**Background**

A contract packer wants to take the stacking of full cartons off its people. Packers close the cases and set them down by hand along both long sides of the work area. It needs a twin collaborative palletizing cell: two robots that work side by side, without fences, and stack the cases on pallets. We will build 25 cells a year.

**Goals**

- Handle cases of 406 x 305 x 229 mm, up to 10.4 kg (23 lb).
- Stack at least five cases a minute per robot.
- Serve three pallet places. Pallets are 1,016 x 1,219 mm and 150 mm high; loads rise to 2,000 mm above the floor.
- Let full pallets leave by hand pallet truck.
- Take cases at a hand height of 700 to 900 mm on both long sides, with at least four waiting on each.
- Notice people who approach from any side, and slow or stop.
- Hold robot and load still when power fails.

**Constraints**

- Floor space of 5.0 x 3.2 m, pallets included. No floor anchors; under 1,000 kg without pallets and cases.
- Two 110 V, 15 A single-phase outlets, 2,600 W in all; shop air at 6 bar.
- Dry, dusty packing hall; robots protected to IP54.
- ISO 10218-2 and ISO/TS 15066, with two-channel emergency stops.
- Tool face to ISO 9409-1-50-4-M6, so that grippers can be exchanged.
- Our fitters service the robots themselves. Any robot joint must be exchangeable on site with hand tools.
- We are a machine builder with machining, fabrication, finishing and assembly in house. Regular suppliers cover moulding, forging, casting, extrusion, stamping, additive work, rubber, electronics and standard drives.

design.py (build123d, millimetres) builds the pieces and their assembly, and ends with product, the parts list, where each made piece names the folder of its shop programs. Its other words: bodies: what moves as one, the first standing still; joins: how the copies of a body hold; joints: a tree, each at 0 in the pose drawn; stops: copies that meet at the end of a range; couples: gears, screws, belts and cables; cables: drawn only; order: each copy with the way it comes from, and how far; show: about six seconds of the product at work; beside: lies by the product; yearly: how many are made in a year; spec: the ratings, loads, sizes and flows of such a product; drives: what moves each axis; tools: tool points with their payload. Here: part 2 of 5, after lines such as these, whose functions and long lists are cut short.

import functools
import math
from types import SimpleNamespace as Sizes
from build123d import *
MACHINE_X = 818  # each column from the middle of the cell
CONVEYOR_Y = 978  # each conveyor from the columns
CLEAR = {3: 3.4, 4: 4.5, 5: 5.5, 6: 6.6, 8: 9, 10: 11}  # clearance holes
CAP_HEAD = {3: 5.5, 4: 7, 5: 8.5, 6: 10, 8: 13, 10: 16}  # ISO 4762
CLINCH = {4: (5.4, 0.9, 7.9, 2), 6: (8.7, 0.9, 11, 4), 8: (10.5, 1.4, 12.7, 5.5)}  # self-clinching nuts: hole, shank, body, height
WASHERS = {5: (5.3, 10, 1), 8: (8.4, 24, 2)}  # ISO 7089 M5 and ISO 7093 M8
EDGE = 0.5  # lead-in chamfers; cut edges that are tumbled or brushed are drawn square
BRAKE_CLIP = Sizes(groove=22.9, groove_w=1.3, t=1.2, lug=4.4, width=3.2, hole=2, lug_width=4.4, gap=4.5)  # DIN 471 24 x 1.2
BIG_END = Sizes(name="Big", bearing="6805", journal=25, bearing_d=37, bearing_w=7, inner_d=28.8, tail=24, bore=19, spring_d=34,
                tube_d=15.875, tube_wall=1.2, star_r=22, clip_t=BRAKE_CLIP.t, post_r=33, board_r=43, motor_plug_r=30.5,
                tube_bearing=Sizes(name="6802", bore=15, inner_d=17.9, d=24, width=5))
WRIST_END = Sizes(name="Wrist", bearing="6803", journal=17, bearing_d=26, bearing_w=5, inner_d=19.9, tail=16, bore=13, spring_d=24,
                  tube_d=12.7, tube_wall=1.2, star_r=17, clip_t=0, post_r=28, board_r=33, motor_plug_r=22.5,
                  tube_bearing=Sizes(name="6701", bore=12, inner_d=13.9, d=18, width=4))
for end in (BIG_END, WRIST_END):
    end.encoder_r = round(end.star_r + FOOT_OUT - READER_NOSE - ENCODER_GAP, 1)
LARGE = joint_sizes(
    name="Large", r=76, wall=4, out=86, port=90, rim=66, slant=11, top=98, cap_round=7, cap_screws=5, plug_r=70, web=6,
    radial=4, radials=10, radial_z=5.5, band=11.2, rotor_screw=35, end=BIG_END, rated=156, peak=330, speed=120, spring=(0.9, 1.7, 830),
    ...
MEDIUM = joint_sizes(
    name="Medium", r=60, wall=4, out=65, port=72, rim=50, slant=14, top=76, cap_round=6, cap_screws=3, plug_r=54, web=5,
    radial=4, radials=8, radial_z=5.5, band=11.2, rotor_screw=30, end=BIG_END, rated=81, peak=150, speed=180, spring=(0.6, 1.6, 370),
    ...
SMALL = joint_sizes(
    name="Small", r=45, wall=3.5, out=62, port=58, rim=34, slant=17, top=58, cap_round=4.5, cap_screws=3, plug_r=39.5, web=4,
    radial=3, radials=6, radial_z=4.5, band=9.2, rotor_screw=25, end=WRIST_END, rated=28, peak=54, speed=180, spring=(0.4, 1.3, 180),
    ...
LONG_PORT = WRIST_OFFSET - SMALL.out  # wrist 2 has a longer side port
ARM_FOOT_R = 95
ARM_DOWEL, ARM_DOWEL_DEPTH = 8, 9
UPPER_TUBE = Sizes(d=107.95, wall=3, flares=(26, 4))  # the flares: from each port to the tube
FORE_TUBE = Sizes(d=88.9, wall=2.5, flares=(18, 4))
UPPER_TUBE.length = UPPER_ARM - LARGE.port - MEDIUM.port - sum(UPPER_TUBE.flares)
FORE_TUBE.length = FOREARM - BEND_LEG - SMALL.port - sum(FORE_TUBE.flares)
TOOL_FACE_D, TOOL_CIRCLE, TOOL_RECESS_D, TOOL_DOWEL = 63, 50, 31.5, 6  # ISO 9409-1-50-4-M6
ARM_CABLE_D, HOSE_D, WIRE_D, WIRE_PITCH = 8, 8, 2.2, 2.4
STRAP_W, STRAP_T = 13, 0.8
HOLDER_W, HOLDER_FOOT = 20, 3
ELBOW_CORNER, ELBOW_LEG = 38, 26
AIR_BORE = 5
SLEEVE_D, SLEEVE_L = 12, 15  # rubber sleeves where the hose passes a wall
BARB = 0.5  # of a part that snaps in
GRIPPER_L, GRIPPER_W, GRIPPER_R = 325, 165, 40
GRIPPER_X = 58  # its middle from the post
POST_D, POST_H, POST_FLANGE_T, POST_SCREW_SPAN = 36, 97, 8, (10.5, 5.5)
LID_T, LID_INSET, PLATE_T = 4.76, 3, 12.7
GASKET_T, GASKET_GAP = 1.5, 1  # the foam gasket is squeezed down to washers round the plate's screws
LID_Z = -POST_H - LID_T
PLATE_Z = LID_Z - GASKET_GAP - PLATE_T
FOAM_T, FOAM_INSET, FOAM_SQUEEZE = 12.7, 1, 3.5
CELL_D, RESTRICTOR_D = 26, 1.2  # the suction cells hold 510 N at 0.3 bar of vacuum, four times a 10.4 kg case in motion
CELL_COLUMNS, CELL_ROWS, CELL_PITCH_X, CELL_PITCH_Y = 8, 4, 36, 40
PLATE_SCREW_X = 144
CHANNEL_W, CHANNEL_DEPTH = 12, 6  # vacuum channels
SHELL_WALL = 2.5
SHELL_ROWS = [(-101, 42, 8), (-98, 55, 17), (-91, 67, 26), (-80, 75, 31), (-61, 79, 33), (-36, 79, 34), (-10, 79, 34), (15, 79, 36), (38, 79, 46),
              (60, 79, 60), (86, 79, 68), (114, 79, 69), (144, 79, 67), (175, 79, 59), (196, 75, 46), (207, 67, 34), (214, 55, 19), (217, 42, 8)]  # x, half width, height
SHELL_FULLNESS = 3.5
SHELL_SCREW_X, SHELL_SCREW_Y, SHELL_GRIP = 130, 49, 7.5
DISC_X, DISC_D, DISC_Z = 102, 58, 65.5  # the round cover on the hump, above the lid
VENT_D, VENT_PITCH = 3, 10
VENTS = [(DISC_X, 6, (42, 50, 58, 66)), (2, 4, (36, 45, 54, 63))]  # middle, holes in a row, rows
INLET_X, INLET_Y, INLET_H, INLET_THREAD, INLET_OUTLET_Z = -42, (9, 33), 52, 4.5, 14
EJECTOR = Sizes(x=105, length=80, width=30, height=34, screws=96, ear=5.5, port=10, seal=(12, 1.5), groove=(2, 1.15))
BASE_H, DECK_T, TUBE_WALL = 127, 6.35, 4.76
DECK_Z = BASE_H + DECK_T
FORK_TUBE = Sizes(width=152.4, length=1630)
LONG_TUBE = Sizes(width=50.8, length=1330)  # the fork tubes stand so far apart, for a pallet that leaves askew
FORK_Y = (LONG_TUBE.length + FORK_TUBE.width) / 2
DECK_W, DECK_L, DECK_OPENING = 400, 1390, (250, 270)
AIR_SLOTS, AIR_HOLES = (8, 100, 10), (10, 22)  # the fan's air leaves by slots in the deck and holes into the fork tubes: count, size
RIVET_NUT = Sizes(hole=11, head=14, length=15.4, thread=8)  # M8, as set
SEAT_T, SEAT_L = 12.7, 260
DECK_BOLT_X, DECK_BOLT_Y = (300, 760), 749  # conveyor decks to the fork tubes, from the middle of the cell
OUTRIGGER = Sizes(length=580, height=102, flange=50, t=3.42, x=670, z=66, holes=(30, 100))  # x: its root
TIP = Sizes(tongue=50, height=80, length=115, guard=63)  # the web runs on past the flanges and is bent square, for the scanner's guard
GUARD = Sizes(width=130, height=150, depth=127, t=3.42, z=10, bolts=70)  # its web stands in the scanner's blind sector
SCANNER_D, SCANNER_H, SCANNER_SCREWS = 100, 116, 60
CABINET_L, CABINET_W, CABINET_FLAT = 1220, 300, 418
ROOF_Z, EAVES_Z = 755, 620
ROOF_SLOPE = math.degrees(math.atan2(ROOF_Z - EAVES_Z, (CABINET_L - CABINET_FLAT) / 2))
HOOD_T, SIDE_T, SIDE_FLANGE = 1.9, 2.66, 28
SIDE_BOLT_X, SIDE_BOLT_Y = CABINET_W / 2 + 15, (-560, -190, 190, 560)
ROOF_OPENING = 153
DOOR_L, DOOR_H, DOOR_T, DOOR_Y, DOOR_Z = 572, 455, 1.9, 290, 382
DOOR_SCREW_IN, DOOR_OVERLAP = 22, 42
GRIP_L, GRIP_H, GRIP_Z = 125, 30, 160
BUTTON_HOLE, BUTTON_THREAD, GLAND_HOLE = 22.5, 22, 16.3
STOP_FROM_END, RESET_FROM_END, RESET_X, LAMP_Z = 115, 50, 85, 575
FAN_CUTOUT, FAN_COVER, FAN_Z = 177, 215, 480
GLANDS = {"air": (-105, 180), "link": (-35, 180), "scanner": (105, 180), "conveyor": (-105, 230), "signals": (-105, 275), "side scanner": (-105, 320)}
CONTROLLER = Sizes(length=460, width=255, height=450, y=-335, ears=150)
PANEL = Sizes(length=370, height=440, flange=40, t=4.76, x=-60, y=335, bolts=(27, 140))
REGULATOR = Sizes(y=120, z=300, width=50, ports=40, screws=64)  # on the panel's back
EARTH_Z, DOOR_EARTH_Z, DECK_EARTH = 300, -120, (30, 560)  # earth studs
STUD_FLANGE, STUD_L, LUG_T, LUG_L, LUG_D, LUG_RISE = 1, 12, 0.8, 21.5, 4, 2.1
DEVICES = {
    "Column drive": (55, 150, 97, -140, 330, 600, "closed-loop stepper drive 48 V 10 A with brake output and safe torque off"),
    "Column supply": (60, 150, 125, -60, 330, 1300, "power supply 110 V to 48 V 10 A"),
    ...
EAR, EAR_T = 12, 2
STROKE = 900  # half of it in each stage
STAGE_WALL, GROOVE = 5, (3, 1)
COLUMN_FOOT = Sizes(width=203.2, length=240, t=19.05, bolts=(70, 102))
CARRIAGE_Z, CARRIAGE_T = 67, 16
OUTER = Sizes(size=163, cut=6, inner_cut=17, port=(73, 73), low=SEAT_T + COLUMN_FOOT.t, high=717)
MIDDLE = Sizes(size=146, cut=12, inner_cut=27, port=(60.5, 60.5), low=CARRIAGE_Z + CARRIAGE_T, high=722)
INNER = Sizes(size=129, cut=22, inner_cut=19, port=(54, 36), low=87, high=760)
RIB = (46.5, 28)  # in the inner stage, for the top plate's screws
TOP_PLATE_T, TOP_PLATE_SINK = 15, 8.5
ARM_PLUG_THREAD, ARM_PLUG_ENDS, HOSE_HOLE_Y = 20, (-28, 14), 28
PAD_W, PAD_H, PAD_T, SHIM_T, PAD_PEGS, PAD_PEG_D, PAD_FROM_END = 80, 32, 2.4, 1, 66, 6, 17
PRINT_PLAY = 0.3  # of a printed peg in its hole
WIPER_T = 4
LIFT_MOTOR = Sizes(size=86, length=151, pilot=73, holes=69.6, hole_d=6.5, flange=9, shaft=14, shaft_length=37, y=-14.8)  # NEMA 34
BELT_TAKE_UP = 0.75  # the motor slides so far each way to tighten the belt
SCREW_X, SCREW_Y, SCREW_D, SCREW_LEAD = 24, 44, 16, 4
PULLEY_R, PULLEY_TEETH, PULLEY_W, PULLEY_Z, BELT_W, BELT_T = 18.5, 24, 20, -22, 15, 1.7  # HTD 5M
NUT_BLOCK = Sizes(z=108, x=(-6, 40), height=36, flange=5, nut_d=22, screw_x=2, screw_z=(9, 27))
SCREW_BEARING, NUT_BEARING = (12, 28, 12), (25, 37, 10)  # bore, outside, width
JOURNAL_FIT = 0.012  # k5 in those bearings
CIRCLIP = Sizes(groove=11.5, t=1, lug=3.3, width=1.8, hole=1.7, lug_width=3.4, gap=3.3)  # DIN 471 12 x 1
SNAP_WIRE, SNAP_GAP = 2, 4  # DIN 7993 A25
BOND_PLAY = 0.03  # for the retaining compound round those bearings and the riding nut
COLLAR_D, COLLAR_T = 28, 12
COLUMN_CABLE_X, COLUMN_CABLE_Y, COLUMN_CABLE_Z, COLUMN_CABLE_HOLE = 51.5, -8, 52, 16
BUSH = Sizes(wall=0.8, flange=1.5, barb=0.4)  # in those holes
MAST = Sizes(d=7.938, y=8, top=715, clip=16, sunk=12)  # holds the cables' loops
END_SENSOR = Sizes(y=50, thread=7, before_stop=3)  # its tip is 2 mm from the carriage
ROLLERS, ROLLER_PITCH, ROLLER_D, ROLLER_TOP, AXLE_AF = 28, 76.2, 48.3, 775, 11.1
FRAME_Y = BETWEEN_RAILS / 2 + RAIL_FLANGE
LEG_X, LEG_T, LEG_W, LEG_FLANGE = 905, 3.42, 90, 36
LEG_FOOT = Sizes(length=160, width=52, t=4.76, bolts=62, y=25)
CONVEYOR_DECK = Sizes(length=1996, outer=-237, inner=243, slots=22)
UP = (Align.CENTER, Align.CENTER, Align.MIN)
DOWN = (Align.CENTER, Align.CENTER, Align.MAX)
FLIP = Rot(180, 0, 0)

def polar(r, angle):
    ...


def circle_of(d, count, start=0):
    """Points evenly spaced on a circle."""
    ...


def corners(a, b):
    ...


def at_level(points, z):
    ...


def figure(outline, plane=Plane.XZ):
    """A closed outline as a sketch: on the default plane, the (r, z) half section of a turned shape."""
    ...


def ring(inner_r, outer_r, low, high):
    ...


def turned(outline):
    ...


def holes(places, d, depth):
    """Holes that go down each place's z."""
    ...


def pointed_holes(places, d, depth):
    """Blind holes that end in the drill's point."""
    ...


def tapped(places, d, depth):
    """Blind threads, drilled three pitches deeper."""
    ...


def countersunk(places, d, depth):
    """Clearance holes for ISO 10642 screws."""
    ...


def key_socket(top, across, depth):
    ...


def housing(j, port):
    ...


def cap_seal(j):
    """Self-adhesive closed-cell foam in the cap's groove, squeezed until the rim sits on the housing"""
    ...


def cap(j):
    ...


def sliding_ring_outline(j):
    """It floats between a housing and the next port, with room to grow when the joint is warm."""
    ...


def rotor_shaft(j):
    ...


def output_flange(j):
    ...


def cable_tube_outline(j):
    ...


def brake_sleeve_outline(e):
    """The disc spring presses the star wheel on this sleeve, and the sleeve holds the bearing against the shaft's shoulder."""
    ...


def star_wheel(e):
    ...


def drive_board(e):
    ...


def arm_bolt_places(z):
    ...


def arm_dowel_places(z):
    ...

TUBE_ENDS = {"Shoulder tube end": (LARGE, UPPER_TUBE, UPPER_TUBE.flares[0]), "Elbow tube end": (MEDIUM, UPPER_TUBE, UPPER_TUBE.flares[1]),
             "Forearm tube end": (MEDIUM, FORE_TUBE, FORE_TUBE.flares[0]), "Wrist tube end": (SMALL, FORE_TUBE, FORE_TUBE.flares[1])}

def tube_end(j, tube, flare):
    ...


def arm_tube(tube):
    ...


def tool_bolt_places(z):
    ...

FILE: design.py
def make_hose_elbow():
    """Its stem goes down z, and the hose leaves along x."""
    with BuildPart() as elbow:
        Cylinder(HOSE_D / 2, 15, align=DOWN)
        extrude(key_socket(0, 14, 0), 9)
        Cylinder(6.5, ELBOW_CORNER, align=UP)
        with Locations((0, 0, ELBOW_CORNER)):
            Box(15, 15, 15)
        with Locations(Pos(0, 0, ELBOW_CORNER) * Rot(0, 90, 0)):
            Cylinder(7, ELBOW_LEG, align=UP)
        holes([Pos(0, 0, ELBOW_CORNER + 4)], AIR_BORE, ELBOW_CORNER + 19)
        holes([Pos(ELBOW_LEG, 0, ELBOW_CORNER) * Rot(0, 90, 0)], AIR_BORE - 1, ELBOW_LEG)
    return elbow.part


def make_hose_sleeve():
    return turned(ring(HOSE_D / 2 + 0.2, SLEEVE_D / 2 - 0.03, -SLEEVE_L, 0))


def strap(tube):
    """A worm-drive band round the tube and over the holder's foot; the tube runs along z and the holder stands on +x."""
    r = tube.d / 2
    with BuildPart() as clamp:
        for grow, mode in ((STRAP_T, Mode.ADD), (0, Mode.SUBTRACT)):
            reach, half = r + HOLDER_FOOT + grow, 8.5 + grow
            turn = math.degrees(math.atan2(half, reach) + math.acos((r + grow) / math.hypot(reach, half)))
            with BuildSketch() as loop:
                Circle(r + grow)
                Polygon((0, 0), polar(r + grow, -turn), (reach, -half), (reach, half), polar(r + grow, turn), align=None)
            extrude(amount=STRAP_W / 2, both=True, mode=mode)
        with Locations(Rot(0, 0, 50) * Pos(r + 4.4, 0, 0) * Rot(90, 0, 0)):  # the worm
            Cylinder(4, 20)
    return clamp.part


# ---------------------------------------------------------------- the arm: each size's pieces
def make_large_housing():
    return housing(LARGE, LARGE.port)


def make_large_cap():
    return cap(LARGE)


def make_large_cap_seal():
    return cap_seal(LARGE)


def make_large_rotor_shaft():
    return rotor_shaft(LARGE)


def make_large_output_flange():
    return output_flange(LARGE)


def make_large_cable_tube():
    return turned(cable_tube_outline(LARGE))


def make_large_sliding_ring():
    return turned(sliding_ring_outline(LARGE))


def make_medium_housing():
    return housing(MEDIUM, MEDIUM.port)


def make_medium_cap():
    return cap(MEDIUM)


def make_medium_cap_seal():
    return cap_seal(MEDIUM)


def make_medium_rotor_shaft():
    return rotor_shaft(MEDIUM)


def make_medium_output_flange():
    return output_flange(MEDIUM)


def make_medium_cable_tube():
    return turned(cable_tube_outline(MEDIUM))


def make_medium_sliding_ring():
    return turned(sliding_ring_outline(MEDIUM))


def make_small_housing():
    return housing(SMALL, SMALL.port)


def make_long_housing():
    return housing(SMALL, LONG_PORT)


def make_small_cap():
    return cap(SMALL)


def make_small_cap_seal():
    return cap_seal(SMALL)


def make_small_rotor_shaft():
    return rotor_shaft(SMALL)


def make_small_output_flange():
    return output_flange(SMALL)


def make_small_cable_tube():
    return turned(cable_tube_outline(SMALL))


def make_small_sliding_ring():
    return turned(sliding_ring_outline(SMALL))


def make_big_star_wheel():
    return star_wheel(BIG_END)


def make_big_brake_sleeve():
    return turned(brake_sleeve_outline(BIG_END))


def make_big_drive_board():
    return drive_board(BIG_END)


def make_wrist_star_wheel():
    return star_wheel(WRIST_END)


def make_wrist_brake_sleeve():
    return turned(brake_sleeve_outline(WRIST_END))


def make_wrist_drive_board():
    return drive_board(WRIST_END)


def make_shoulder_tube_end():
    return tube_end(*TUBE_ENDS["Shoulder tube end"])


def make_elbow_tube_end():
    return tube_end(*TUBE_ENDS["Elbow tube end"])


def make_forearm_tube_end():
    return tube_end(*TUBE_ENDS["Forearm tube end"])


def make_wrist_tube_end():
    return tube_end(*TUBE_ENDS["Wrist tube end"])


def make_upper_arm_tube():
    return arm_tube(UPPER_TUBE)


def make_forearm_tube():
    return arm_tube(FORE_TUBE)


# ---------------------------------------------------------------- the gripper
CELL_Y = [(k - (CELL_ROWS - 1) / 2) * CELL_PITCH_Y for k in range(CELL_ROWS)]
CELLS = [(GRIPPER_X + (i - (CELL_COLUMNS - 1) / 2) * CELL_PITCH_X, y) for i in range(CELL_COLUMNS) for y in CELL_Y]
CHANNEL_L, CROSS_CHANNEL_L = (CELL_COLUMNS - 1) * CELL_PITCH_X, 2 * CELL_Y[-1]
PLATE_SCREWS = [(GRIPPER_X + x, y) for x in (-PLATE_SCREW_X, 0, PLATE_SCREW_X) for y in (-CELL_PITCH_Y, CELL_PITCH_Y)]
SHELL_SCREWS = [(GRIPPER_X + x, y) for x, y in corners(SHELL_SCREW_X, SHELL_SCREW_Y)]
EJECTOR_SCREWS = [(EJECTOR.x + side * EJECTOR.screws / 2, 0) for side in (-1, 1)]
INLETS = [(INLET_X, y) for y in INLET_Y]
POST_SCREWS = corners(*POST_SCREW_SPAN)


def gripper_outline(inset, z):
    with BuildSketch(Plane.XY.offset(z)) as outline:
        with Locations((GRIPPER_X, 0)):
            RectangleRounded(GRIPPER_L - 2 * inset, GRIPPER_W - 2 * inset, GRIPPER_R - inset)
    return outline.sketch


def vacuum_channels(z):
    """One channel over each row of cells, and one across them under the ejector; every screw stands on the gasket between them"""
    with BuildSketch(Plane.XY.offset(z)) as channels:
        with Locations(*[(GRIPPER_X, y) for y in CELL_Y]):
            SlotCenterToCenter(CHANNEL_L, CHANNEL_W)
        with Locations((EJECTOR.x, 0)):
            Rectangle(CHANNEL_W, CROSS_CHANNEL_L)
    return channels.sketch


def gripper_post_outline():
    pilot = TOOL_RECESS_D / 2 - 0.03
    return [(6, 3), (pilot, 3, EDGE), (pilot, 0), (TOOL_FACE_D / 2, 0, EDGE), (TOOL_FACE_D / 2, -POST_FLANGE_T, EDGE), (POST_D / 2, -POST_FLANGE_T),
            (POST_D / 2, -POST_H, EDGE), (6, -POST_H)]


def make_gripper_post():
    with BuildPart() as post:
        revolve(figure(gripper_post_outline()), Axis.Z)
        holes(tool_bolt_places(-POST_FLANGE_T), CLEAR[6], POST_FLANGE_T)
        holes([Pos(TOOL_CIRCLE / 2, 0, 0)], TOOL_DOWEL + 0.03, POST_FLANGE_T)
        tapped([p * FLIP for p in at_level(POST_SCREWS, -POST_H)], 4, 10)
    return post.part


LID_THREADS = [(4, at_level(PLATE_SCREWS + SHELL_SCREWS + EJECTOR_SCREWS + INLETS, -POST_H))]
POST_SCREW_PLACES = [p * FLIP for p in at_level(POST_SCREWS, LID_Z)]


def make_gripper_lid():
    with BuildPart() as lid:
        extrude(gripper_outline(LID_INSET, LID_Z), LID_T)
        countersunk(POST_SCREW_PLACES, 4, LID_T)
        holes([Pos(EJECTOR.x, 0, -POST_H)], EJECTOR.port, LID_T)  # suction port
        cut_threads(LID_THREADS, LID_T)
    return lid.part


def make_gripper_gasket():
    low = LID_Z - (GASKET_GAP + GASKET_T) / 2
    with BuildPart() as gasket:
        extrude(gripper_outline(LID_INSET, low), GASKET_T)
        extrude(vacuum_channels(low), GASKET_T, mode=Mode.SUBTRACT)
        holes(at_level(PLATE_SCREWS, low + GASKET_T), WASHERS[5][1] + 0.5, GASKET_T)
    return gasket.part


def make_gripper_plate():
    top = PLATE_Z + PLATE_T
    with BuildPart() as plate:
        extrude(gripper_outline(0, PLATE_Z), PLATE_T)
        extrude(vacuum_channels(top), -CHANNEL_DEPTH, mode=Mode.SUBTRACT)
        holes(at_level(CELLS, top), RESTRICTOR_D, PLATE_T)
        holes(at_level(PLATE_SCREWS, top), CLEAR[4], PLATE_T)
    return plate.part


def shell_section(x, half, height, low):
    """A full, rounded arch across the gripper."""
    turns = [math.radians(a) for a in (0, 3, 10, 22, 38, 56, 74, 90, 106, 124, 142, 158, 170, 177, 180)]
    power = 2 / SHELL_FULLNESS
    arch = [(half * math.copysign(abs(math.cos(t)) ** power, math.cos(t)), low + (height - POST_H - low) * abs(math.sin(t)) ** power) for t in turns]
    with BuildSketch(Plane.YZ.offset(x)) as section:
        with BuildLine():
            curve = Spline(*arch)
            Line(curve @ 1, curve @ 0)
        make_face()
    return section.sketch


def shell_body(wall):
    last = len(SHELL_ROWS) - 1
    rows = [(x + wall * max(0, 1 - k / 4) - wall * max(0, 1 - (last - k) / 4), half - wall * 1.1, height - wall * (1.5 if min(k, last - k) < 3 else 1.2))
            for k, (x, half, height) in enumerate(SHELL_ROWS)]
    with BuildPart() as body:
        loft([shell_section(*row, -POST_H - 2 - wall) for row in rows])
    return body.part


def vent_points():
    return [(x + (i - (count - 1) / 2) * VENT_PITCH, side * y) for x, count, rows in VENTS for i in range(count) for y in rows for side in (-1, 1)]


def make_gripper_shell():
    with BuildPart() as room:
        add(shell_body(SHELL_WALL))
        with Locations(*at_level(SHELL_SCREWS, -POST_H - 10)):
            Cylinder(6.5, 100, align=UP, mode=Mode.SUBTRACT)
        with Locations((DISC_X, 0, DISC_Z - POST_H - SHELL_WALL)):
            Cylinder(DISC_D / 2 + 3, 20, align=UP, mode=Mode.SUBTRACT)
    with BuildPart() as shell:
        add(shell_body(0))
        add(room.part, mode=Mode.SUBTRACT)
        split(bisect_by=Plane.XY.offset(-POST_H), keep=Keep.TOP)
        holes([Pos(0, 0, 0)], POST_D + 1, POST_H)
        holes([Pos(DISC_X, 0, 0)], DISC_D, POST_H - DISC_Z)
        holes([Pos(DISC_X, 0, 0)], DISC_D - 10, POST_H)
        holes(at_level(INLETS, 0), 13, POST_H)
        holes(at_level(SHELL_SCREWS, 0), CAP_HEAD[4] + 1.5, POST_H - SHELL_GRIP)
        holes(at_level(SHELL_SCREWS, 0), CLEAR[4], POST_H)
        holes(at_level(vent_points(), 0), VENT_D, POST_H)
    return shell.part


def make_gripper_cover():
    rim = (DISC_D - PRINT_PLAY) / 2
    with BuildPart() as cover:
        revolve(figure([(0, 4.5), (rim, 4, 1), (rim, 0), (rim - 5, 0), (rim - 5, -5, EDGE), (rim - 7, -5), (rim - 7, 1.5), (0, 1.5)]), Axis.Z)
        holes(at_level(circle_of(DISC_D - 2, 4, 45), 5), 5, 5)
    return cover.part


def make_gripper_foam():
    with BuildPart() as foam:
        extrude(gripper_outline(FOAM_INSET, PLATE_Z - FOAM_T), FOAM_T)
        holes(at_level(CELLS, PLATE_Z), CELL_D, FOAM_T)
        holes(at_level(PLATE_SCREWS, PLATE_Z), 9, FOAM_T)
    return foam.part


def make_ejector():
    with BuildPart() as ejector:
        Box(EJECTOR.length, EJECTOR.width, EJECTOR.height, align=UP)
        Box(EJECTOR.screws + 10, 14, EJECTOR.ear, align=UP)
        holes([Pos(side * EJECTOR.screws / 2, 0, EJECTOR.ear) for side in (-1, 1)], CLEAR[4], EJECTOR.ear)
        holes([FLIP], EJECTOR.port, 15)
        r, (wide, deep) = sum(EJECTOR.seal) / 2, EJECTOR.groove
        revolve(figure(ring(r - wide / 2, r + wide / 2, 0, deep)), Axis.Z, mode=Mode.SUBTRACT)
    return ejector.part


def make_ejector_seal():
    with BuildPart() as seal:
        Torus(sum(EJECTOR.seal) / 2, EJECTOR.seal[1] / 2)
    return seal.part


def make_gripper_inlet():
    """A post with a bore from its top to a side outlet under the shell."""
    with BuildPart() as inlet:
        revolve(figure([(0, -INLET_THREAD), (2, -INLET_THREAD), (2, 0), (6, 0), (6, INLET_H - 14), (7.5, INLET_H - 14), (7.5, INLET_H - 6), (6, INLET_H - 6), (6, INLET_H, 1),
                        (0, INLET_H)]), Axis.Z)
        holes([Pos(0, 0, INLET_H)], AIR_BORE, INLET_H - INLET_OUTLET_Z + 4)
        holes([facing("+x", 6, 0, INLET_OUTLET_Z)], AIR_BORE - 1, 6)
    return inlet.part


# ---------------------------------------------------------------- sheet metal and box tube
def folded(sheet):
    """The section of a bent sheet: path is its middle line, and each bend's inner radius is its thickness."""
    path, half = [Vector(*p) for p in sheet.path], sheet.t / 2
    normals = [(b - a).normalized().rotate(Axis.Z, 90) for a, b in zip(path, path[1:])]
    mitres = [normals[0], *((a + b) / (1 + a.dot(b)) for a, b in zip(normals, normals[1:])), normals[-1]]
    with BuildSketch(sheet.plane) as section:
        add(figure([tuple(p + m * half)[:2] for p, m in zip(path, mitres)] + [tuple(p - m * half)[:2] for p, m in zip(path, mitres)][::-1], Plane.XY))
        for p, m, a, b in zip(path[1:], mitres[1:], normals, normals[1:]):
            left = 1 if a.cross(b).Z > 0 else -1
            for side, radius in ((left, sheet.t), (-left, 2 * sheet.t)):
                fillet(section.vertices().sort_by_distance(p + m * half * side)[0], radius)
    return section.sketch


def box_tube(width, height, wall, length):
    """Along x, about its middle."""
    with BuildPart() as tube:
        with BuildSketch(Plane.YZ):
            RectangleRounded(width, height, 2 * wall)
            RectangleRounded(width - 2 * wall, height - 2 * wall, wall, mode=Mode.SUBTRACT)
        extrude(amount=length / 2, both=True)
    return tube.part


def facing(normal, *at):
    """A place whose z is that axis."""
    return Pos(*at) * {"+x": Rot(0, 90, 0), "-x": Rot(0, -90, 0), "+y": Rot(-90, 0, 0), "-y": Rot(90, 0, 0), "+z": Rot(0, 0, 0), "-z": FLIP}[normal]


def cut_nut_seats(nuts, depth):
    """Drilled holes for the clinch nuts that stand behind a sheet too thin to tap: (size, places)."""
    for d, places in nuts:
        holes(places, CLINCH[d][0], depth)


def cut_threads(threads, depth):
    """Tapped holes through a sheet or wall: (size, places)."""
    for d, places in threads:
        holes(places, d, depth)


# ---------------------------------------------------------------- the base
RIVET_PLACES = [Pos(side * (MACHINE_X - x), DECK_BOLT_Y - FORK_Y, BASE_H / 2) for side in (-1, 1) for x in DECK_BOLT_X]
FORK_HOLES = [(CLEAR[8], [facing("+y", side * (OUTRIGGER.x + x), FORK_TUBE.width / 2, OUTRIGGER.z - BASE_H / 2) for side in (-1, 1) for x in OUTRIGGER.holes]),
              (AIR_HOLES[1], [facing("-y", (k - (AIR_HOLES[0] / 2 - 1) / 2) * 50, -FORK_TUBE.width / 2, z) for k in range(AIR_HOLES[0] // 2) for z in (-20, 20)])]
# Room for the tips of the bolts in the decks
FORK_HOLES.append((CLEAR[8], [Pos(side * (LEG_X + end * LEG_FOOT.bolts - MACHINE_X), CONVEYOR_Y - FRAME_Y + LEG_FOOT.y - FORK_Y, BASE_H / 2)
                              for side in (-1, 1) for end in (-1, 1)]))
LONG_HOLES = [(CLEAR[8], [Pos(y, (DECK_W - LONG_TUBE.width) / 2 - SIDE_BOLT_X, BASE_H / 2) for y in SIDE_BOLT_Y])]
BASE_TUBE_Y = CONVEYOR_DECK.outer + LONG_TUBE.width / 2
SIDE_BOLTS = [(side * SIDE_BOLT_X, y) for side in (-1, 1) for y in SIDE_BOLT_Y]
CONTROLLER_BOLTS = [(side * CONTROLLER.ears / 2, CONTROLLER.y + end * (CONTROLLER.length / 2 - 50)) for side in (-1, 1) for end in (-1, 1)]
PANEL_BOLTS = [(PANEL.x - PANEL.bolts[0], PANEL.y + side * PANEL.bolts[1]) for side in (-1, 1)]
DECK_THREADS = [(6, at_level(SIDE_BOLTS + CONTROLLER_BOLTS + PANEL_BOLTS + [DECK_EARTH], DECK_T))]
SEAT_THREADS = [(10, at_level(corners(*COLUMN_FOOT.bolts), SEAT_T))]
LEG_BOLTS = [(x + side * LEG_FOOT.bolts, y) for x, y in corners(LEG_X, FRAME_Y - LEG_FOOT.y) for side in (-1, 1)]
CONVEYOR_DECK_THREADS = [(6, at_level(LEG_BOLTS, DECK_T))]
BASE_TUBE_HOLES = [(CLEAR[8], [Pos(x, y - BASE_TUBE_Y, BASE_H / 2) for x, y in LEG_BOLTS if y < 0])]
SIDE_RIVET_PLACES = [facing("-y", side * GUARD.bolts / 2, -LONG_TUBE.width / 2, OUTRIGGER.z - BASE_H / 2) for side in (-1, 1)]  # for the side scanner's guard
DECK_BOLTS = [(side * x, CONVEYOR_Y - DECK_BOLT_Y) for side in (-1, 1) for x in DECK_BOLT_X]
END_TUBE_L = CONVEYOR_Y - FORK_Y - FORK_TUBE.width / 2 - CONVEYOR_DECK.outer - LONG_TUBE.width - 8


def base_tube(width, length, drilled):
    with BuildPart() as tube:
        add(box_tube(width, BASE_H, TUBE_WALL, length))
        for d, places in drilled:
            holes(places, d, TUBE_WALL + 1)
    return tube.part


def riveted(plain, places):
    """A base tube with countersunk holes for rivet nuts."""
    hole, rim = RIVET_NUT.hole / 2, RIVET_NUT.head / 2
    seat = turned([(0, 0.2), (rim + 0.2, 0.2), (hole, hole - rim), (hole, -TUBE_WALL - 1), (0, -TUBE_WALL - 1)])
    with BuildPart() as tube:
        add(plain)
        with Locations(*places):
            add(seat, mode=Mode.SUBTRACT)
    return tube.part


def make_fork_tube():
    return riveted(base_tube(FORK_TUBE.width, FORK_TUBE.length, FORK_HOLES), RIVET_PLACES)


def make_long_tube():
    return base_tube(LONG_TUBE.width, LONG_TUBE.length, LONG_HOLES)


def make_conveyor_base_tube():
    return riveted(base_tube(LONG_TUBE.width, CONVEYOR_DECK.length, BASE_TUBE_HOLES), SIDE_RIVET_PLACES)


def make_rivet_nut():
    n, r, rim = RIVET_NUT, RIVET_NUT.hole / 2 - 0.02, RIVET_NUT.head / 2 - 0.02
    top = n.thread - n.length
    return turned([(4.5, 0), (rim, 0), (r, r - rim), (r, -n.length, EDGE), (4, -n.length), (4, top), (4.5, top)])


def make_earth_stud():
    return turned([(0, 0), (3.75, 0), (3.75, STUD_FLANGE), (3, STUD_FLANGE), (3, STUD_L, EDGE), (0, STUD_L)])


def make_earth_lug():
    """The lead leaves along x."""
    with BuildPart() as lug:
        with BuildSketch():
            Circle(6)
            Rectangle(12, 3, align=(Align.MIN, Align.CENTER))
            Circle(3.2, mode=Mode.SUBTRACT)
        extrude(amount=LUG_T)
        with Locations(facing("+x", 11, 0, LUG_RISE)):
            Cylinder(LUG_D / 2, LUG_L - 11, align=UP)
    return lug.part


def make_conveyor_end_tube():
    return box_tube(LONG_TUBE.width, BASE_H, TUBE_WALL, END_TUBE_L)


def make_machine_deck():
    with BuildPart() as deck:
        with BuildSketch():
            RectangleRounded(DECK_W, DECK_L, 8)
            RectangleRounded(*DECK_OPENING, 10, mode=Mode.SUBTRACT)
            with Locations((0, 20 + AIR_SLOTS[1] / 2 - CABINET_L / 2)):
                with GridLocations(2.5 * AIR_SLOTS[2], 0, AIR_SLOTS[0], 1):
                    SlotOverall(*AIR_SLOTS[1:], rotation=90, mode=Mode.SUBTRACT)
        extrude(amount=DECK_T)
        cut_threads(DECK_THREADS, DECK_T)
    return deck.part


def make_column_seat():
    with BuildPart() as seat:
        Box(DECK_W - 2 * LONG_TUBE.width, SEAT_L, SEAT_T, align=UP)
        cut_threads(SEAT_THREADS, SEAT_T)
    return seat.part


def make_conveyor_deck():
    d = CONVEYOR_DECK
    with BuildPart() as deck:
        with BuildSketch():
            with Locations((0, (d.inner + d.outer) / 2)):
                RectangleRounded(d.length, d.inner - d.outer, 8)
            with Locations((0, d.outer + 14)):
                with GridLocations(ROLLER_PITCH, 0, d.slots, 1):  # slots for the plug welds along the outer tube
                    SlotOverall(40, 8, mode=Mode.SUBTRACT)
        extrude(amount=DECK_T)
        holes(at_level(DECK_BOLTS, DECK_T), CLEAR[10], DECK_T)
        cut_threads(CONVEYOR_DECK_THREADS, DECK_T)
    return deck.part


def channel_path(half, flange, t, web=0):
    """A channel's middle line: the web's outer face at u = web, the flanges toward +u, 2 x half wide over all."""
    return [(web + flange, t / 2 - half), (web + t / 2, t / 2 - half), (web + t / 2, half - t / 2), (web + flange, half - t / 2)]


OUTRIGGER_SHEET = Sizes(plane=Plane.YZ, t=OUTRIGGER.t, path=channel_path(OUTRIGGER.height / 2, OUTRIGGER.flange, OUTRIGGER.t))
TIP_SHEET = Sizes(plane=Plane.XY, t=OUTRIGGER.t, path=[(0, OUTRIGGER.t / 2), (OUTRIGGER.length - OUTRIGGER.t / 2, OUTRIGGER.t / 2), (OUTRIGGER.length - OUTRIGGER.t / 2, -TIP.length)])
GUARD_SHEET = Sizes(plane=Plane.YZ, t=GUARD.t, path=channel_path(GUARD.height / 2, GUARD.depth, GUARD.t))
GUARD_BOLTS = [facing("+y", side * GUARD.bolts / 2, GUARD.t, OUTRIGGER.z - GUARD.z - GUARD.height / 2) for side in (-1, 1)]
SCANNER_Y = GUARD.depth - SCANNER_D / 2 - 2
SCANNER_PLACES = [facing("-z", side * SCANNER_SCREWS / 2, 0, 0) for side in (-1, 1)]
# In the middle of each long side, from the conveyor's origin
SIDE_GUARD = Pos(0, CONVEYOR_DECK.outer, GUARD.z + GUARD.height / 2) * Rot(0, 0, 180)
SIDE_SCANNER = SIDE_GUARD * Pos(0, SCANNER_Y, GUARD.t - GUARD.height / 2)


def make_outrigger():
    with BuildPart() as channel:
        extrude(folded(OUTRIGGER_SHEET), OUTRIGGER.length - TIP.tongue, dir=(1, 0, 0))
        extrude(folded(TIP_SHEET), TIP.height / 2, both=True)
        holes([facing("-y", x, 0, 0) for x in OUTRIGGER.holes], CLEAR[8], OUTRIGGER.t)
        holes([facing("+x", OUTRIGGER.length, side * GUARD.bolts / 2 - TIP.guard, 0) for side in (-1, 1)], CLEAR[8], OUTRIGGER.t)
    return channel.part


def make_scanner_guard():
    with BuildPart() as guard:
        extrude(folded(GUARD_SHEET), GUARD.width / 2, both=True)
        fillet(guard.edges().filter_by(Axis.Z).group_by(Axis.Y)[-1], GUARD.width / 2 - 10)
        holes([Pos(0, SCANNER_Y, -GUARD.height / 2) * p for p in SCANNER_PLACES], CLEAR[5], GUARD.t)
        holes(GUARD_BOLTS, CLEAR[8], GUARD.t)
    return guard.part


def make_scanner_body():
    with BuildPart() as body:
        with BuildSketch():
            RectangleRounded(SCANNER_D, SCANNER_D, 30)
        extrude(amount=0.6 * SCANNER_H)
        holes(SCANNER_PLACES, 5, 10)
    return body.part


def make_scanner_hood():
    return turned([(0, 0.6 * SCANNER_H), (SCANNER_D / 2 - 12, 0.6 * SCANNER_H), (SCANNER_D / 2 - 3, SCANNER_H, 3), (0, SCANNER_H)])


# ---------------------------------------------------------------- the cabinet
def gable(inset=0.0):
    """The cabinet's outline from the side, as (y, z)."""
    ridge, eave = inset * math.tan(math.radians(ROOF_SLOPE / 2)), inset * math.tan(math.radians(45 - ROOF_SLOPE / 2))
    half = [(CABINET_L / 2 - inset, DECK_Z), (CABINET_L / 2 - inset, EAVES_Z - eave), (CABINET_FLAT / 2 - ridge, ROOF_Z - inset)]
    return half + [(-y, z) for y, z in half[::-1]]


HOOD_SHEET = Sizes(plane=Plane.YZ, t=HOOD_T, path=gable(HOOD_T / 2))
SIDE_SHEET = Sizes(plane=Plane.XZ, t=SIDE_T, path=[((CABINET_W - SIDE_T) / 2, ROOF_Z), ((CABINET_W - SIDE_T) / 2, DECK_Z + SIDE_T / 2), (CABINET_W / 2 + SIDE_FLANGE, DECK_Z + SIDE_T / 2)])
SLOPE = Pos(0, -CABINET_L / 2, EAVES_Z) * Rot(ROOF_SLOPE, 0, 0)
STOP_PLACE = SLOPE * Pos(0, STOP_FROM_END, 0)
RESET_PLACES = [SLOPE * Pos(side * RESET_X, RESET_FROM_END, 0) for side in (-1, 1)]
LAMP_PLACE = facing("-y", 0, -CABINET_L / 2, LAMP_Z)
FAN_PLACE = facing("+y", 0, CABINET_L / 2, FAN_Z)

GLAND_PLACES = [facing("+y", x, CABINET_L / 2, z) for x, z in GLANDS.values()]
DOOR_PLACES = [Location(Plane((CABINET_W / 2, side * DOOR_Y, DOOR_Z), x_dir=(0, 1, 0), z_dir=(1, 0, 0))) for side in (-1, 1)]
DOOR_SCREWS = corners(DOOR_L / 2 - DOOR_SCREW_IN, DOOR_H / 2 - DOOR_SCREW_IN)
SIDE_NUTS = [(6, [door * Pos(x, y, 0) for door in DOOR_PLACES for x, y in DOOR_SCREWS])]


def make_cabinet_hood():
    with BuildPart() as hood:
        extrude(folded(HOOD_SHEET), CABINET_W / 2 - SIDE_T, both=True)
        with BuildSketch(Plane.XY.offset(ROOF_Z)):
            RectangleRounded(ROOF_OPENING, ROOF_OPENING, 6)
        extrude(amount=-HOOD_T, mode=Mode.SUBTRACT)
        holes([STOP_PLACE, LAMP_PLACE, *RESET_PLACES], BUTTON_HOLE, HOOD_T + 1)
        holes(GLAND_PLACES, GLAND_HOLE, HOOD_T)
        with Locations(FAN_PLACE):
            Box(FAN_CUTOUT, FAN_CUTOUT, HOOD_T, align=DOWN, mode=Mode.SUBTRACT)
    return hood.part


def make_cabinet_side():
    with BuildPart() as side:
        extrude(folded(SIDE_SHEET), CABINET_L / 2, both=True)
        extrude(figure(gable(), Plane.YZ), CABINET_W, mode=Mode.INTERSECT)
        with BuildSketch(*DOOR_PLACES):
            RectangleRounded(DOOR_L - 2 * DOOR_OVERLAP, DOOR_H - 2 * DOOR_OVERLAP, 15)
        extrude(amount=-SIDE_T, mode=Mode.SUBTRACT)
        holes([Pos(SIDE_BOLT_X, y, DECK_Z + SIDE_T) for y in SIDE_BOLT_Y], CLEAR[6], SIDE_T)
        cut_nut_seats(SIDE_NUTS, SIDE_T)
    return side.part


def make_cabinet_door():
    with BuildPart() as door:
        with BuildSketch():
            RectangleRounded(DOOR_L, DOOR_H, 4)
            with Locations((0, GRIP_Z)):
                Rectangle(GRIP_L, GRIP_H, mode=Mode.SUBTRACT)
        extrude(amount=DOOR_T)
        holes(at_level(DOOR_SCREWS, DOOR_T), CLEAR[6], DOOR_T)
    return door.part


def add_barbs(across, behind):
    """Two sprung barbs on a body that is so wide in y, which catch behind a sheet."""
    for side in (-1, 1):
        edge = side * across / 2
        extrude(figure([(edge - side, -behind), (edge + side * BARB, -behind), (edge - side, -behind - 8)], Plane.YZ), 12, both=True)


def make_door_grip():
    with BuildPart() as grip:
        with BuildSketch():
            RectangleRounded(GRIP_L + 12, GRIP_H + 12, 4)
        extrude(amount=2.5)
        Box(GRIP_L - 0.6, GRIP_H - 0.6, 16, align=DOWN)
        add_barbs(GRIP_H, DOOR_T + 0.1)
        with Locations((0, 0, 2.5)):
            Box(GRIP_L - 4, GRIP_H - 4, 16.5, align=DOWN, mode=Mode.SUBTRACT)
    return grip.part


def make_filter_fan():
    with BuildPart() as fan:
        Box(FAN_COVER, FAN_COVER, 22, align=UP)
        chamfer(fan.faces().sort_by(Axis.Z)[-1].edges(), 6)
        with Locations((0, 0, 22)):
            with GridLocations(0, 15, 1, 12):  # louvres
                Box(FAN_CUTOUT, 8, 12, align=DOWN, mode=Mode.SUBTRACT)
        Box(FAN_CUTOUT - 0.6, FAN_CUTOUT - 0.6, 14, align=DOWN)
        add_barbs(FAN_CUTOUT, HOOD_T + 0.1)
        with GridLocations(0, FAN_CUTOUT - 6, 1, 2):  # room for the barbs to give
            Box(50, 2, 14, align=DOWN, mode=Mode.SUBTRACT)
        Box(120, 120, 52, align=DOWN)
        with BuildSketch(Plane.XY.offset(12)):
            Circle(57)
            Circle(22, mode=Mode.SUBTRACT)
        extrude(amount=-64, mode=Mode.SUBTRACT)
    return fan.part


BARREL = [(BUTTON_THREAD / 2, 0), (BUTTON_THREAD / 2, -14), (0, -14)]


def make_stop_collar():
    return turned([(0, 20), (16, 20), (18, 9), (30, 5), (30, 0), *BARREL])


def make_stop_button():
    return turned([(0, 20), (12, 20), (12, 28), (20, 30), (20, 41, 4), (0, 43)])


def make_reset_button():
    return turned([(0, 14), (11.5, 14, 1), (11.5, 11), (14.5, 11, 1), (14.5, 0), *BARREL])


def make_ready_lamp():
    return turned([(0, 24), (10, 23), (18, 18), (22, 9), (22, 0), *BARREL])


def make_isolator_plate():
    return turned([(0, 14), (36, 14, 2), (36, 0), *BARREL])


def make_isolator_knob():
    with BuildPart() as knob:
        revolve(figure([(0, 14), (31, 14), (30, 26, 3), (0, 26)]), Axis.Z)
        with Locations((0, 0, 26)):
            Box(12, 56, 18, align=UP)
    return knob.part


def make_contact_block():
    with BuildPart() as block:
        Cylinder(14.5, 14, align=DOWN)
        with Locations((0, 0, -14)):
            Box(28, 28, 20, align=DOWN)
        holes([Pos(0, 0, 0)], BUTTON_THREAD, 13.5)
    return block.part


def make_cable_gland():
    with BuildPart() as gland:
        revolve(figure([(0, -8), (8, -8), (8, 0), (7.6, 0), (7.6, 5.5), (10.6, 5.5), (10.6, 19), (7.6, 25), (0, 25)]), Axis.Z)
        extrude(key_socket(0, 19, 0), 3.5)
        holes([Pos(0, 0, 25)], 9, 33)
    return gland.part


def make_gland_nut():
    with BuildPart() as nut:
        extrude(key_socket(0, 20, 0), -5)
        holes([Pos(0, 0, 0)], 16, 5)
    return nut.part


def make_arm_controller():
    c = CONTROLLER
    with BuildPart() as box:
        with Locations((0, c.y, 45)):
            Box(c.width, c.length, c.height - 45, align=UP)
        fillet(box.edges().filter_by(Axis.Y), 12)
        for y in sorted({y for _, y in CONTROLLER_BOLTS}):  # its two feet
            with Locations((0, y, 0)):
                Box(c.ears + 30, 30, 4, align=UP)
                Box(c.ears - 50, 30, 45, align=UP)
        holes(at_level(CONTROLLER_BOLTS, 4), CLEAR[6], 4)
    return box.part


def device_screws(name, z=0):
    width, height = DEVICES[name][:2]
    return [Pos(0, side * (height + EAR) / 2, z) if height > width else Pos(side * (width + EAR) / 2, 0, z) for side in (-1, 1)]


def device(width, height, depth):
    """A bought unit with a fixing ear at each end and a terminal strip on its face."""
    tall = height > width
    with BuildPart() as unit:
        Box(width, height, depth - 8, align=UP)
        Box(*((0.6 * width, 0.3 * height) if tall else (0.9 * width, 0.3 * height)), depth, align=UP)
        Box(*((20, height + 2 * EAR) if tall else (width + 2 * EAR, 20)), EAR_T, align=UP)
        holes([Pos(0, side * (height + EAR) / 2, EAR_T) if tall else Pos(side * (width + EAR) / 2, 0, EAR_T) for side in (-1, 1)], CLEAR[4], EAR_T)
    return unit.part


PANEL_SHEET = Sizes(plane=Plane.XZ, t=PANEL.t, path=[(-PANEL.t / 2, PANEL.height), (-PANEL.t / 2, PANEL.t / 2), (-PANEL.flange, PANEL.t / 2)])
PANEL_DEVICES = {name: Location(Plane((0, row[3], row[4]), x_dir=(0, 1, 0), z_dir=(1, 0, 0))) for name, row in DEVICES.items() if row[4]}
REGULATOR_PLACE = Location(Plane((-PANEL.t, REGULATOR.y, REGULATOR.z), x_dir=(0, -1, 0), z_dir=(-1, 0, 0)))
REGULATOR_SCREWS = [(side * REGULATOR.screws / 2, 0) for side in (-1, 1)]
PANEL_THREADS = [(4, [where * p for name, where in PANEL_DEVICES.items() for p in device_screws(name)] + [REGULATOR_PLACE * p for p in at_level(REGULATOR_SCREWS, 0)])]


def make_filter_regulator():
    """Its ports lie along x; the bowl hangs under it, the knob stands on it and the gauge looks outward."""
    r = REGULATOR
    with BuildPart() as unit:
        Box(r.width, 44, r.ports + 22, align=UP)
        Box(r.screws + 12, 20, EAR_T, align=UP)
        for way_out, radius, length in (("-y", 19, 95), ("+y", 15, 65), ("+z", 20, 40)):
            with Locations(facing(way_out, 0, 0, r.ports)):
                Cylinder(radius, length, align=UP)
        holes([facing("+x", r.width / 2, 0, r.ports)], AIR_BORE, r.width)
        holes(at_level(REGULATOR_SCREWS, EAR_T), CLEAR[4], EAR_T)
    return unit.part


def make_mounting_panel():
    with BuildPart() as panel:
        extrude(folded(PANEL_SHEET), PANEL.length / 2, both=True)
        holes([Pos(x - PANEL.x, y - PANEL.y, PANEL.t) for x, y in PANEL_BOLTS], CLEAR[6], PANEL.t)
        cut_threads(PANEL_THREADS, PANEL.t)
    return panel.part


# ---------------------------------------------------------------- the column
def four_sides(side):
    """A side's points, repeated round a square."""
    return [p for k in range(4) for p in [((x, y), (-y, x), (-x, -y), (y, -x))[k] for x, y in side]]


def octagon(size, cut):
    return four_sides([(size / 2, cut - size / 2), (size / 2, size / 2 - cut)])


def stage_outline(s):
    half, (wide, deep) = s.size / 2, GROOVE
    return four_sides([(half, s.cut - half), (half, -wide / 2), (half - deep, 0), (half, wide / 2), (half, half - s.cut)])


def stage_bore(s):
    half = s.size / 2 - STAGE_WALL
    if s is not INNER:
        return octagon(2 * half, s.inner_cut)
    x, y = RIB
    quarter = [(half, y), (x, y), (x, 2 * half - s.inner_cut - x), (half - s.inner_cut, half)]
    upper = quarter + [(-a, b) for a, b in quarter[::-1]]
    return upper + [(-a, -b) for a, b in upper]


def pad_places(s, at_top):
    """Pads inside a stage's upper end, or outside its lower end; z is the way their pegs point."""
    if at_top:
        return [Rot(0, 0, 90 * k) * facing("+y", 0, s.size / 2 - STAGE_WALL, s.high - s.low - PAD_FROM_END) for k in range(4)]
    return [Rot(0, 0, 90 * k) * facing("-y", 0, s.size / 2, PAD_FROM_END) for k in range(4)]


def peg_places(s):
    ends = [True] * (s is not INNER) + [False] * (s is not OUTER)
    return [pad * Pos(side * PAD_PEGS / 2, 0, STAGE_WALL if at_top else 0) * (Rot(0, 0, 0) if at_top else FLIP)
            for at_top in ends for pad in pad_places(s, at_top) for side in (-1, 1)]


def port_places(s):
    return at_level(corners(*s.port), s.high - s.low) if s is INNER else [p * FLIP for p in at_level(corners(*s.port), 0)]


PORT_THREAD = 21
NUT_BLOCK_SCREWS = [facing("+y", NUT_BLOCK.screw_x, INNER.size / 2, NUT_BLOCK.z - INNER.low + NUT_BLOCK.flange + z) for z in NUT_BLOCK.screw_z]
# The carriage's lower edge covers the lower sensor, and uncovers the upper one, just before each stop
END_SENSORS = [facing("+x", OUTER.size / 2, END_SENSOR.y, CARRIAGE_Z + z - OUTER.low) for z in (END_SENSOR.before_stop, STROKE / 2 - END_SENSOR.before_stop)]
CABLE_ENTRIES = [facing("-y", side * COLUMN_CABLE_X, -OUTER.size / 2, COLUMN_CABLE_Z - OUTER.low) for side in (-1, 1)]


def stage(s):
    with BuildPart() as tube:
        extrude(figure(stage_outline(s), Plane.XY), s.high - s.low)
        extrude(figure(stage_bore(s), Plane.XY), s.high - s.low, mode=Mode.SUBTRACT)
        tapped(port_places(s), 8, PORT_THREAD)
        pointed_holes(peg_places(s), PAD_PEG_D, STAGE_WALL + 0.5)
        if s is INNER:
            countersunk(NUT_BLOCK_SCREWS, 6, STAGE_WALL + 0.5)
        if s is OUTER:
            holes(END_SENSORS, 8, STAGE_WALL + 0.5)
            holes(CABLE_ENTRIES, COLUMN_CABLE_HOLE, STAGE_WALL + 0.5)
    return tube.part


def make_outer_stage():
    return stage(OUTER)


def make_middle_stage():
    return stage(MIDDLE)


def make_inner_stage():
    return stage(INNER)


def make_guide_pad():
    with BuildPart() as pad:
        Box(PAD_W, PAD_H, PAD_T, align=DOWN)
        chamfer(pad.faces().sort_by(Axis.Z)[0].edges(), 1)
        with GridLocations(PAD_PEGS, 0, 2, 1):
            Cylinder((PAD_PEG_D - PRINT_PLAY) / 2, STAGE_WALL, align=UP)
    return pad.part


def make_pad_shim():
    with BuildPart() as shim:
        Box(PAD_W, PAD_H, SHIM_T, align=DOWN)
        holes([Pos(side * PAD_PEGS / 2, 0, 0) for side in (-1, 1)], PAD_PEG_D, SHIM_T)
    return shim.part


def wiper(s, slider):
    with BuildPart() as frame:
        extrude(figure(octagon(s.size + 1, s.cut), Plane.XY), WIPER_T)
        extrude(figure(octagon(slider.size + 0.6, slider.cut), Plane.XY), WIPER_T, mode=Mode.SUBTRACT)
    return frame.part


def make_lower_wiper():
    return wiper(OUTER, MIDDLE)


def make_upper_wiper():
    return wiper(MIDDLE, INNER)


def make_column_foot():
    f = COLUMN_FOOT
    with BuildPart() as foot:
        Box(f.width, f.length, f.t, align=UP)
        holes(at_level(corners(*f.bolts), f.t), CLEAR[10], f.t)
        countersunk(port_places(OUTER), 8, f.t)
        holes([Pos(-SCREW_X, SCREW_Y, f.t)], 12, f.t)
        pointed_holes(at_level(MAST_POINTS, f.t), 8, MAST.sunk)
    return foot.part


MOTOR_SCREWS = [(x, y + LIFT_MOTOR.y) for x, y in corners(LIFT_MOTOR.holes / 2, LIFT_MOTOR.holes / 2)]
CARRIAGE_CABLES = [(side * COLUMN_CABLE_X, COLUMN_CABLE_Y) for side in (-1, 1)]
PULLEYS = [(0, LIFT_MOTOR.y), (SCREW_X, SCREW_Y), (-SCREW_X, SCREW_Y)]
CARRIAGE_OUTLINE = octagon(MIDDLE.size - 1, MIDDLE.cut - 1)


def make_carriage():
    with BuildPart() as plate:
        extrude(figure(CARRIAGE_OUTLINE, Plane.XY), CARRIAGE_T)
        motor, screw, nut = at_level(PULLEYS, CARRIAGE_T)
        holes([motor], LIFT_MOTOR.pilot + 2 * BELT_TAKE_UP, CARRIAGE_T)
        holes([screw], SCREW_BEARING[1] + BOND_PLAY, SCREW_BEARING[2])
        holes([screw], SCREW_BEARING[1] - 4, CARRIAGE_T)
        holes([nut * Pos(0, 0, -CARRIAGE_T) * FLIP], NUT_BEARING[1] + BOND_PLAY, NUT_BEARING[2])
        holes([nut], NUT_BEARING[1] - 4, CARRIAGE_T)
        holes(at_level(MOTOR_SCREWS, CARRIAGE_T), 5, CARRIAGE_T)
        holes(at_level(corners(*MIDDLE.port), CARRIAGE_T), CLEAR[8], CARRIAGE_T)
        holes(at_level(CARRIAGE_CABLES, CARRIAGE_T), COLUMN_CABLE_HOLE, CARRIAGE_T)
        holes(at_level(MAST_POINTS, CARRIAGE_T), 10, CARRIAGE_T)
    return plate.part


NUT_BLOCK_Y = (SCREW_Y - 14.5, INNER.size / 2 - STAGE_WALL)
NUT_BLOCK_THREADS = [facing("+y", NUT_BLOCK.screw_x, NUT_BLOCK_Y[1], z) for z in NUT_BLOCK.screw_z]


def make_nut_block():
    (x0, x1), (y0, y1) = NUT_BLOCK.x, NUT_BLOCK_Y
    with BuildPart() as block:
        extrude(figure([(x0, y0), (x1, y0), (x1, y1), (x0, y1)], Plane.XY), NUT_BLOCK.height)
        holes([Pos(SCREW_X, SCREW_Y, NUT_BLOCK.height)], NUT_BLOCK.nut_d + BOND_PLAY, NUT_BLOCK.height)
        tapped(NUT_BLOCK_THREADS, 6, 14)
    return block.part


def top_plate_outline():
    return [(0, 0), (ARM_FOOT_R, 0, 1), (ARM_FOOT_R, TOP_PLATE_T, 1), (0, TOP_PLATE_T)]


def make_top_plate():
    with BuildPart() as plate:
        revolve(figure(top_plate_outline()), Axis.Z)
        holes([Pos(0, 0, TOP_PLATE_T)], ARM_PLUG_THREAD, TOP_PLATE_T)
        holes([Pos(0, HOSE_HOLE_Y, TOP_PLATE_T)], SLEEVE_D, TOP_PLATE_T)
        holes(arm_bolt_places(TOP_PLATE_T), 8, TOP_PLATE_T)
        holes(arm_dowel_places(TOP_PLATE_T), ARM_DOWEL, TOP_PLATE_T)
        holes(at_level(corners(*INNER.port), TOP_PLATE_T), CLEAR[8], TOP_PLATE_T)
        holes(at_level(corners(*INNER.port), TOP_PLATE_T), CAP_HEAD[8] + 1.5, TOP_PLATE_SINK)
    return plate.part


def make_arm_connector():
    (low, high), r = ARM_PLUG_ENDS, ARM_PLUG_THREAD / 2
    with BuildPart() as connector:
        revolve(figure([(0, low), (r - 2, low, 2), (r - 2, -14), (r, -14), (r, high, 1), (0, high)]), Axis.Z)
        extrude(key_socket(0, 24, 0), 4)
    return connector.part


def bush(length, hole=COLUMN_CABLE_HOLE):
    """Snaps into a cable hole in a wall of that thickness."""
    r = hole / 2 - 0.05
    bore = r - BUSH.wall
    return turned([(bore, BUSH.flange, EDGE), (r + 1.5, BUSH.flange), (r + 1.5, 0), (r, 0), (r, -length), (r + BUSH.barb, -length), (r - 0.2, -length - 2), (bore, -length - 2)])


def make_short_cable_bush():
    return bush(STAGE_WALL)


def make_long_cable_bush():
    return bush(CARRIAGE_T)


MAST_POINTS = [(side * COLUMN_CABLE_X, MAST.y) for side in (-1, 1)]
MAST_LOW = OUTER.low - MAST.sunk


def make_cable_mast():
    return turned([(0, 0), (MAST.d / 2, 0), (MAST.d / 2, MAST.top - MAST_LOW), (0, MAST.top - MAST_LOW)])


def make_mast_clip():
    with BuildPart() as clip:
        with BuildSketch():
            with Locations((0, (COLUMN_CABLE_Y - MAST.y) / 2 - 2)):
                SlotCenterToCenter(MAST.y - COLUMN_CABLE_Y + 4, 14, rotation=90)
            with Locations((0, COLUMN_CABLE_Y - MAST.y)):
                SlotOverall(COLUMN_CABLE_HOLE + 1, 8.6, rotation=90, mode=Mode.SUBTRACT)
            Circle(MAST.d / 2 + 0.1, mode=Mode.SUBTRACT)
        extrude(amount=-MAST.clip)
    return clip.part


def make_lift_motor():
    m = LIFT_MOTOR
    with BuildPart() as motor:
        Box(m.size, m.size, m.length, align=UP)
        chamfer(motor.edges().filter_by(Axis.Z), 4)
        with Locations(*at_level(corners(m.size / 2, m.size / 2), m.flange)):
            Box(28, 28, m.length, align=UP, mode=Mode.SUBTRACT)
        Cylinder(m.pilot / 2, 2, align=DOWN)
        holes(at_level(corners(m.holes / 2, m.holes / 2), m.flange), m.hole_d, m.flange)
        holes([Pos(0, 0, 30)], m.shaft + 0.2, 32)
    return motor.part


def cut_flat(d, low, high):
    with Locations((d / 2 - 1, 0, low)):
        Box(2, d, high - low, align=(Align.MIN, Align.CENTER, Align.MIN), mode=Mode.SUBTRACT)


def make_lift_motor_shaft():
    with BuildPart() as shaft:
        with Locations((0, 0, CARRIAGE_T - LIFT_MOTOR.shaft_length)):
            Cylinder(LIFT_MOTOR.shaft / 2, LIFT_MOTOR.shaft_length + 29.9, align=UP)
        cut_flat(LIFT_MOTOR.shaft, PULLEY_Z, PULLEY_Z + PULLEY_W)
    return shaft.part


PULLEY_SCREW = 5  # its set screw's length


def pulley_screw_place(bore, length):
    """So far out from the flat in a pulley's bore."""
    return facing("+x", bore / 2 - 1 + length, 0, PULLEY_Z + PULLEY_W / 2)


def pulley_thread(bore):
    depth = PULLEY_R - bore / 2 + 1
    return [pulley_screw_place(bore, depth)], 4, depth


def pulley(bore):
    low, high, cheek = PULLEY_Z, PULLEY_Z + PULLEY_W, (PULLEY_W - BELT_W - 1) / 2
    with BuildPart() as wheel:
        revolve(figure([(0, low), (21, low), (21, low + cheek), (PULLEY_R, low + cheek), (PULLEY_R, high - cheek), (21, high - cheek), (21, high), (0, high)]), Axis.Z)
        holes(at_level(circle_of(2 * PULLEY_R - 1, PULLEY_TEETH), high - cheek), 3, BELT_W + 1)
        with BuildSketch(Plane.XY.offset(low)):
            Circle(bore / 2 + 0.015)
            with Locations((bore / 2 + 0.015, 0)):
                Rectangle(2, bore, mode=Mode.SUBTRACT)
        extrude(amount=PULLEY_W, mode=Mode.SUBTRACT)
        holes(*pulley_thread(bore))
    return wheel.part


def make_motor_pulley():
    return pulley(LIFT_MOTOR.shaft)


def make_screw_pulley():
    return pulley(SCREW_BEARING[0])


def make_nut_pulley():
    return pulley(NUT_BEARING[0])


def make_lift_belt():
    with BuildPart() as belt:
        for r, mode in ((PULLEY_R + BELT_T, Mode.ADD), (PULLEY_R + 0.02, Mode.SUBTRACT)):
            with BuildSketch(Plane.XY.offset(PULLEY_Z + (PULLEY_W - BELT_W) / 2)):
                Polygon(*PULLEYS, align=None)
                offset(amount=r)
            extrude(amount=BELT_W, mode=mode)
    return belt.part


# Where the stop collars begin: on the turning screw from the carriage's underside, on the standing one from the floor
TURNING_COLLARS = (NUT_BLOCK.z - CARRIAGE_Z - COLLAR_T, NUT_BLOCK.z - CARRIAGE_Z + NUT_BLOCK.flange + NUT_BLOCK.height + STROKE / 2)
STANDING_COLLARS = (CARRIAGE_Z + PULLEY_Z - COLLAR_T, CARRIAGE_Z + CARRIAGE_T + STROKE / 2)


def make_turning_screw():
    r, journal, top = SCREW_D / 2, SCREW_BEARING[0] / 2, TURNING_COLLARS[1] + COLLAR_T + 2
    seat, groove, tight = CARRIAGE_T - SCREW_BEARING[2], CIRCLIP.groove / 2, journal + JOURNAL_FIT / 2
    with BuildPart() as screw:
        revolve(figure([(0, PULLEY_Z), (journal, PULLEY_Z), (journal, seat - CIRCLIP.t - 0.1), (groove, seat - CIRCLIP.t - 0.1), (groove, seat), (tight, seat),
                        (tight, CARRIAGE_T), (r, CARRIAGE_T), (r, top, 1), (0, top)]), Axis.Z)
        cut_flat(2 * journal, PULLEY_Z, PULLEY_Z + PULLEY_W)
    return screw.part


def circlip(c):
    inner, across = c.groove / 2, (c.gap + c.lug_width) / 2
    with BuildPart() as clip:
        with BuildSketch() as flat:
            with Locations((0, 0.2 * c.width)):
                Circle(inner + 0.8 * c.width)
            with Locations((-across, -0.6 * inner), (across, -0.6 * inner)):
                Rectangle(c.lug_width, inner + c.lug, align=(Align.CENTER, Align.MAX))
            Circle(inner + c.lug, mode=Mode.INTERSECT)
            Circle(inner, mode=Mode.SUBTRACT)
            Rectangle(c.gap, inner + 2 * c.lug, align=(Align.CENTER, Align.MAX), mode=Mode.SUBTRACT)
            fillet(flat.vertices(), 0.15 * c.width)
            down = math.sqrt((inner + c.lug - c.hole) ** 2 - across ** 2)
            with Locations((-across, -down), (across, -down)):  # for the pliers
                Circle(c.hole / 2, mode=Mode.SUBTRACT)
        extrude(amount=c.t)
    return clip.part


def make_circlip():
    return circlip(CIRCLIP)


def make_brake_circlip():
    return circlip(BRAKE_CLIP)


def make_snap_ring():
    gap = math.degrees(2 * math.asin(SNAP_GAP / NUT_BEARING[0]))
    with BuildPart() as wire:
        Torus(NUT_BEARING[0] / 2, SNAP_WIRE / 2, major_angle=360 - gap, rotation=(0, 0, gap / 2))
    return wire.part


def make_riding_nut():
    bore, top = SCREW_D / 2 + 0.05, NUT_BLOCK.flange + NUT_BLOCK.height
    return turned([(bore, 0), (14, 0), (14, NUT_BLOCK.flange), (NUT_BLOCK.nut_d / 2, NUT_BLOCK.flange), (NUT_BLOCK.nut_d / 2, top, EDGE), (bore, top)])


def make_standing_screw():
    """It is tightened into the foot by the hexagon on its top, with high-strength thread locker."""
    r, top = SCREW_D / 2, STANDING_COLLARS[1] + COLLAR_T + 2
    with BuildPart() as screw:
        revolve(figure([(0, OUTER.low - 17), (6, OUTER.low - 17), (6, OUTER.low), (r, OUTER.low), (r, top, 1), (0, top)]), Axis.Z)
        extrude(key_socket(top, 10, 0), 8)
    return screw.part
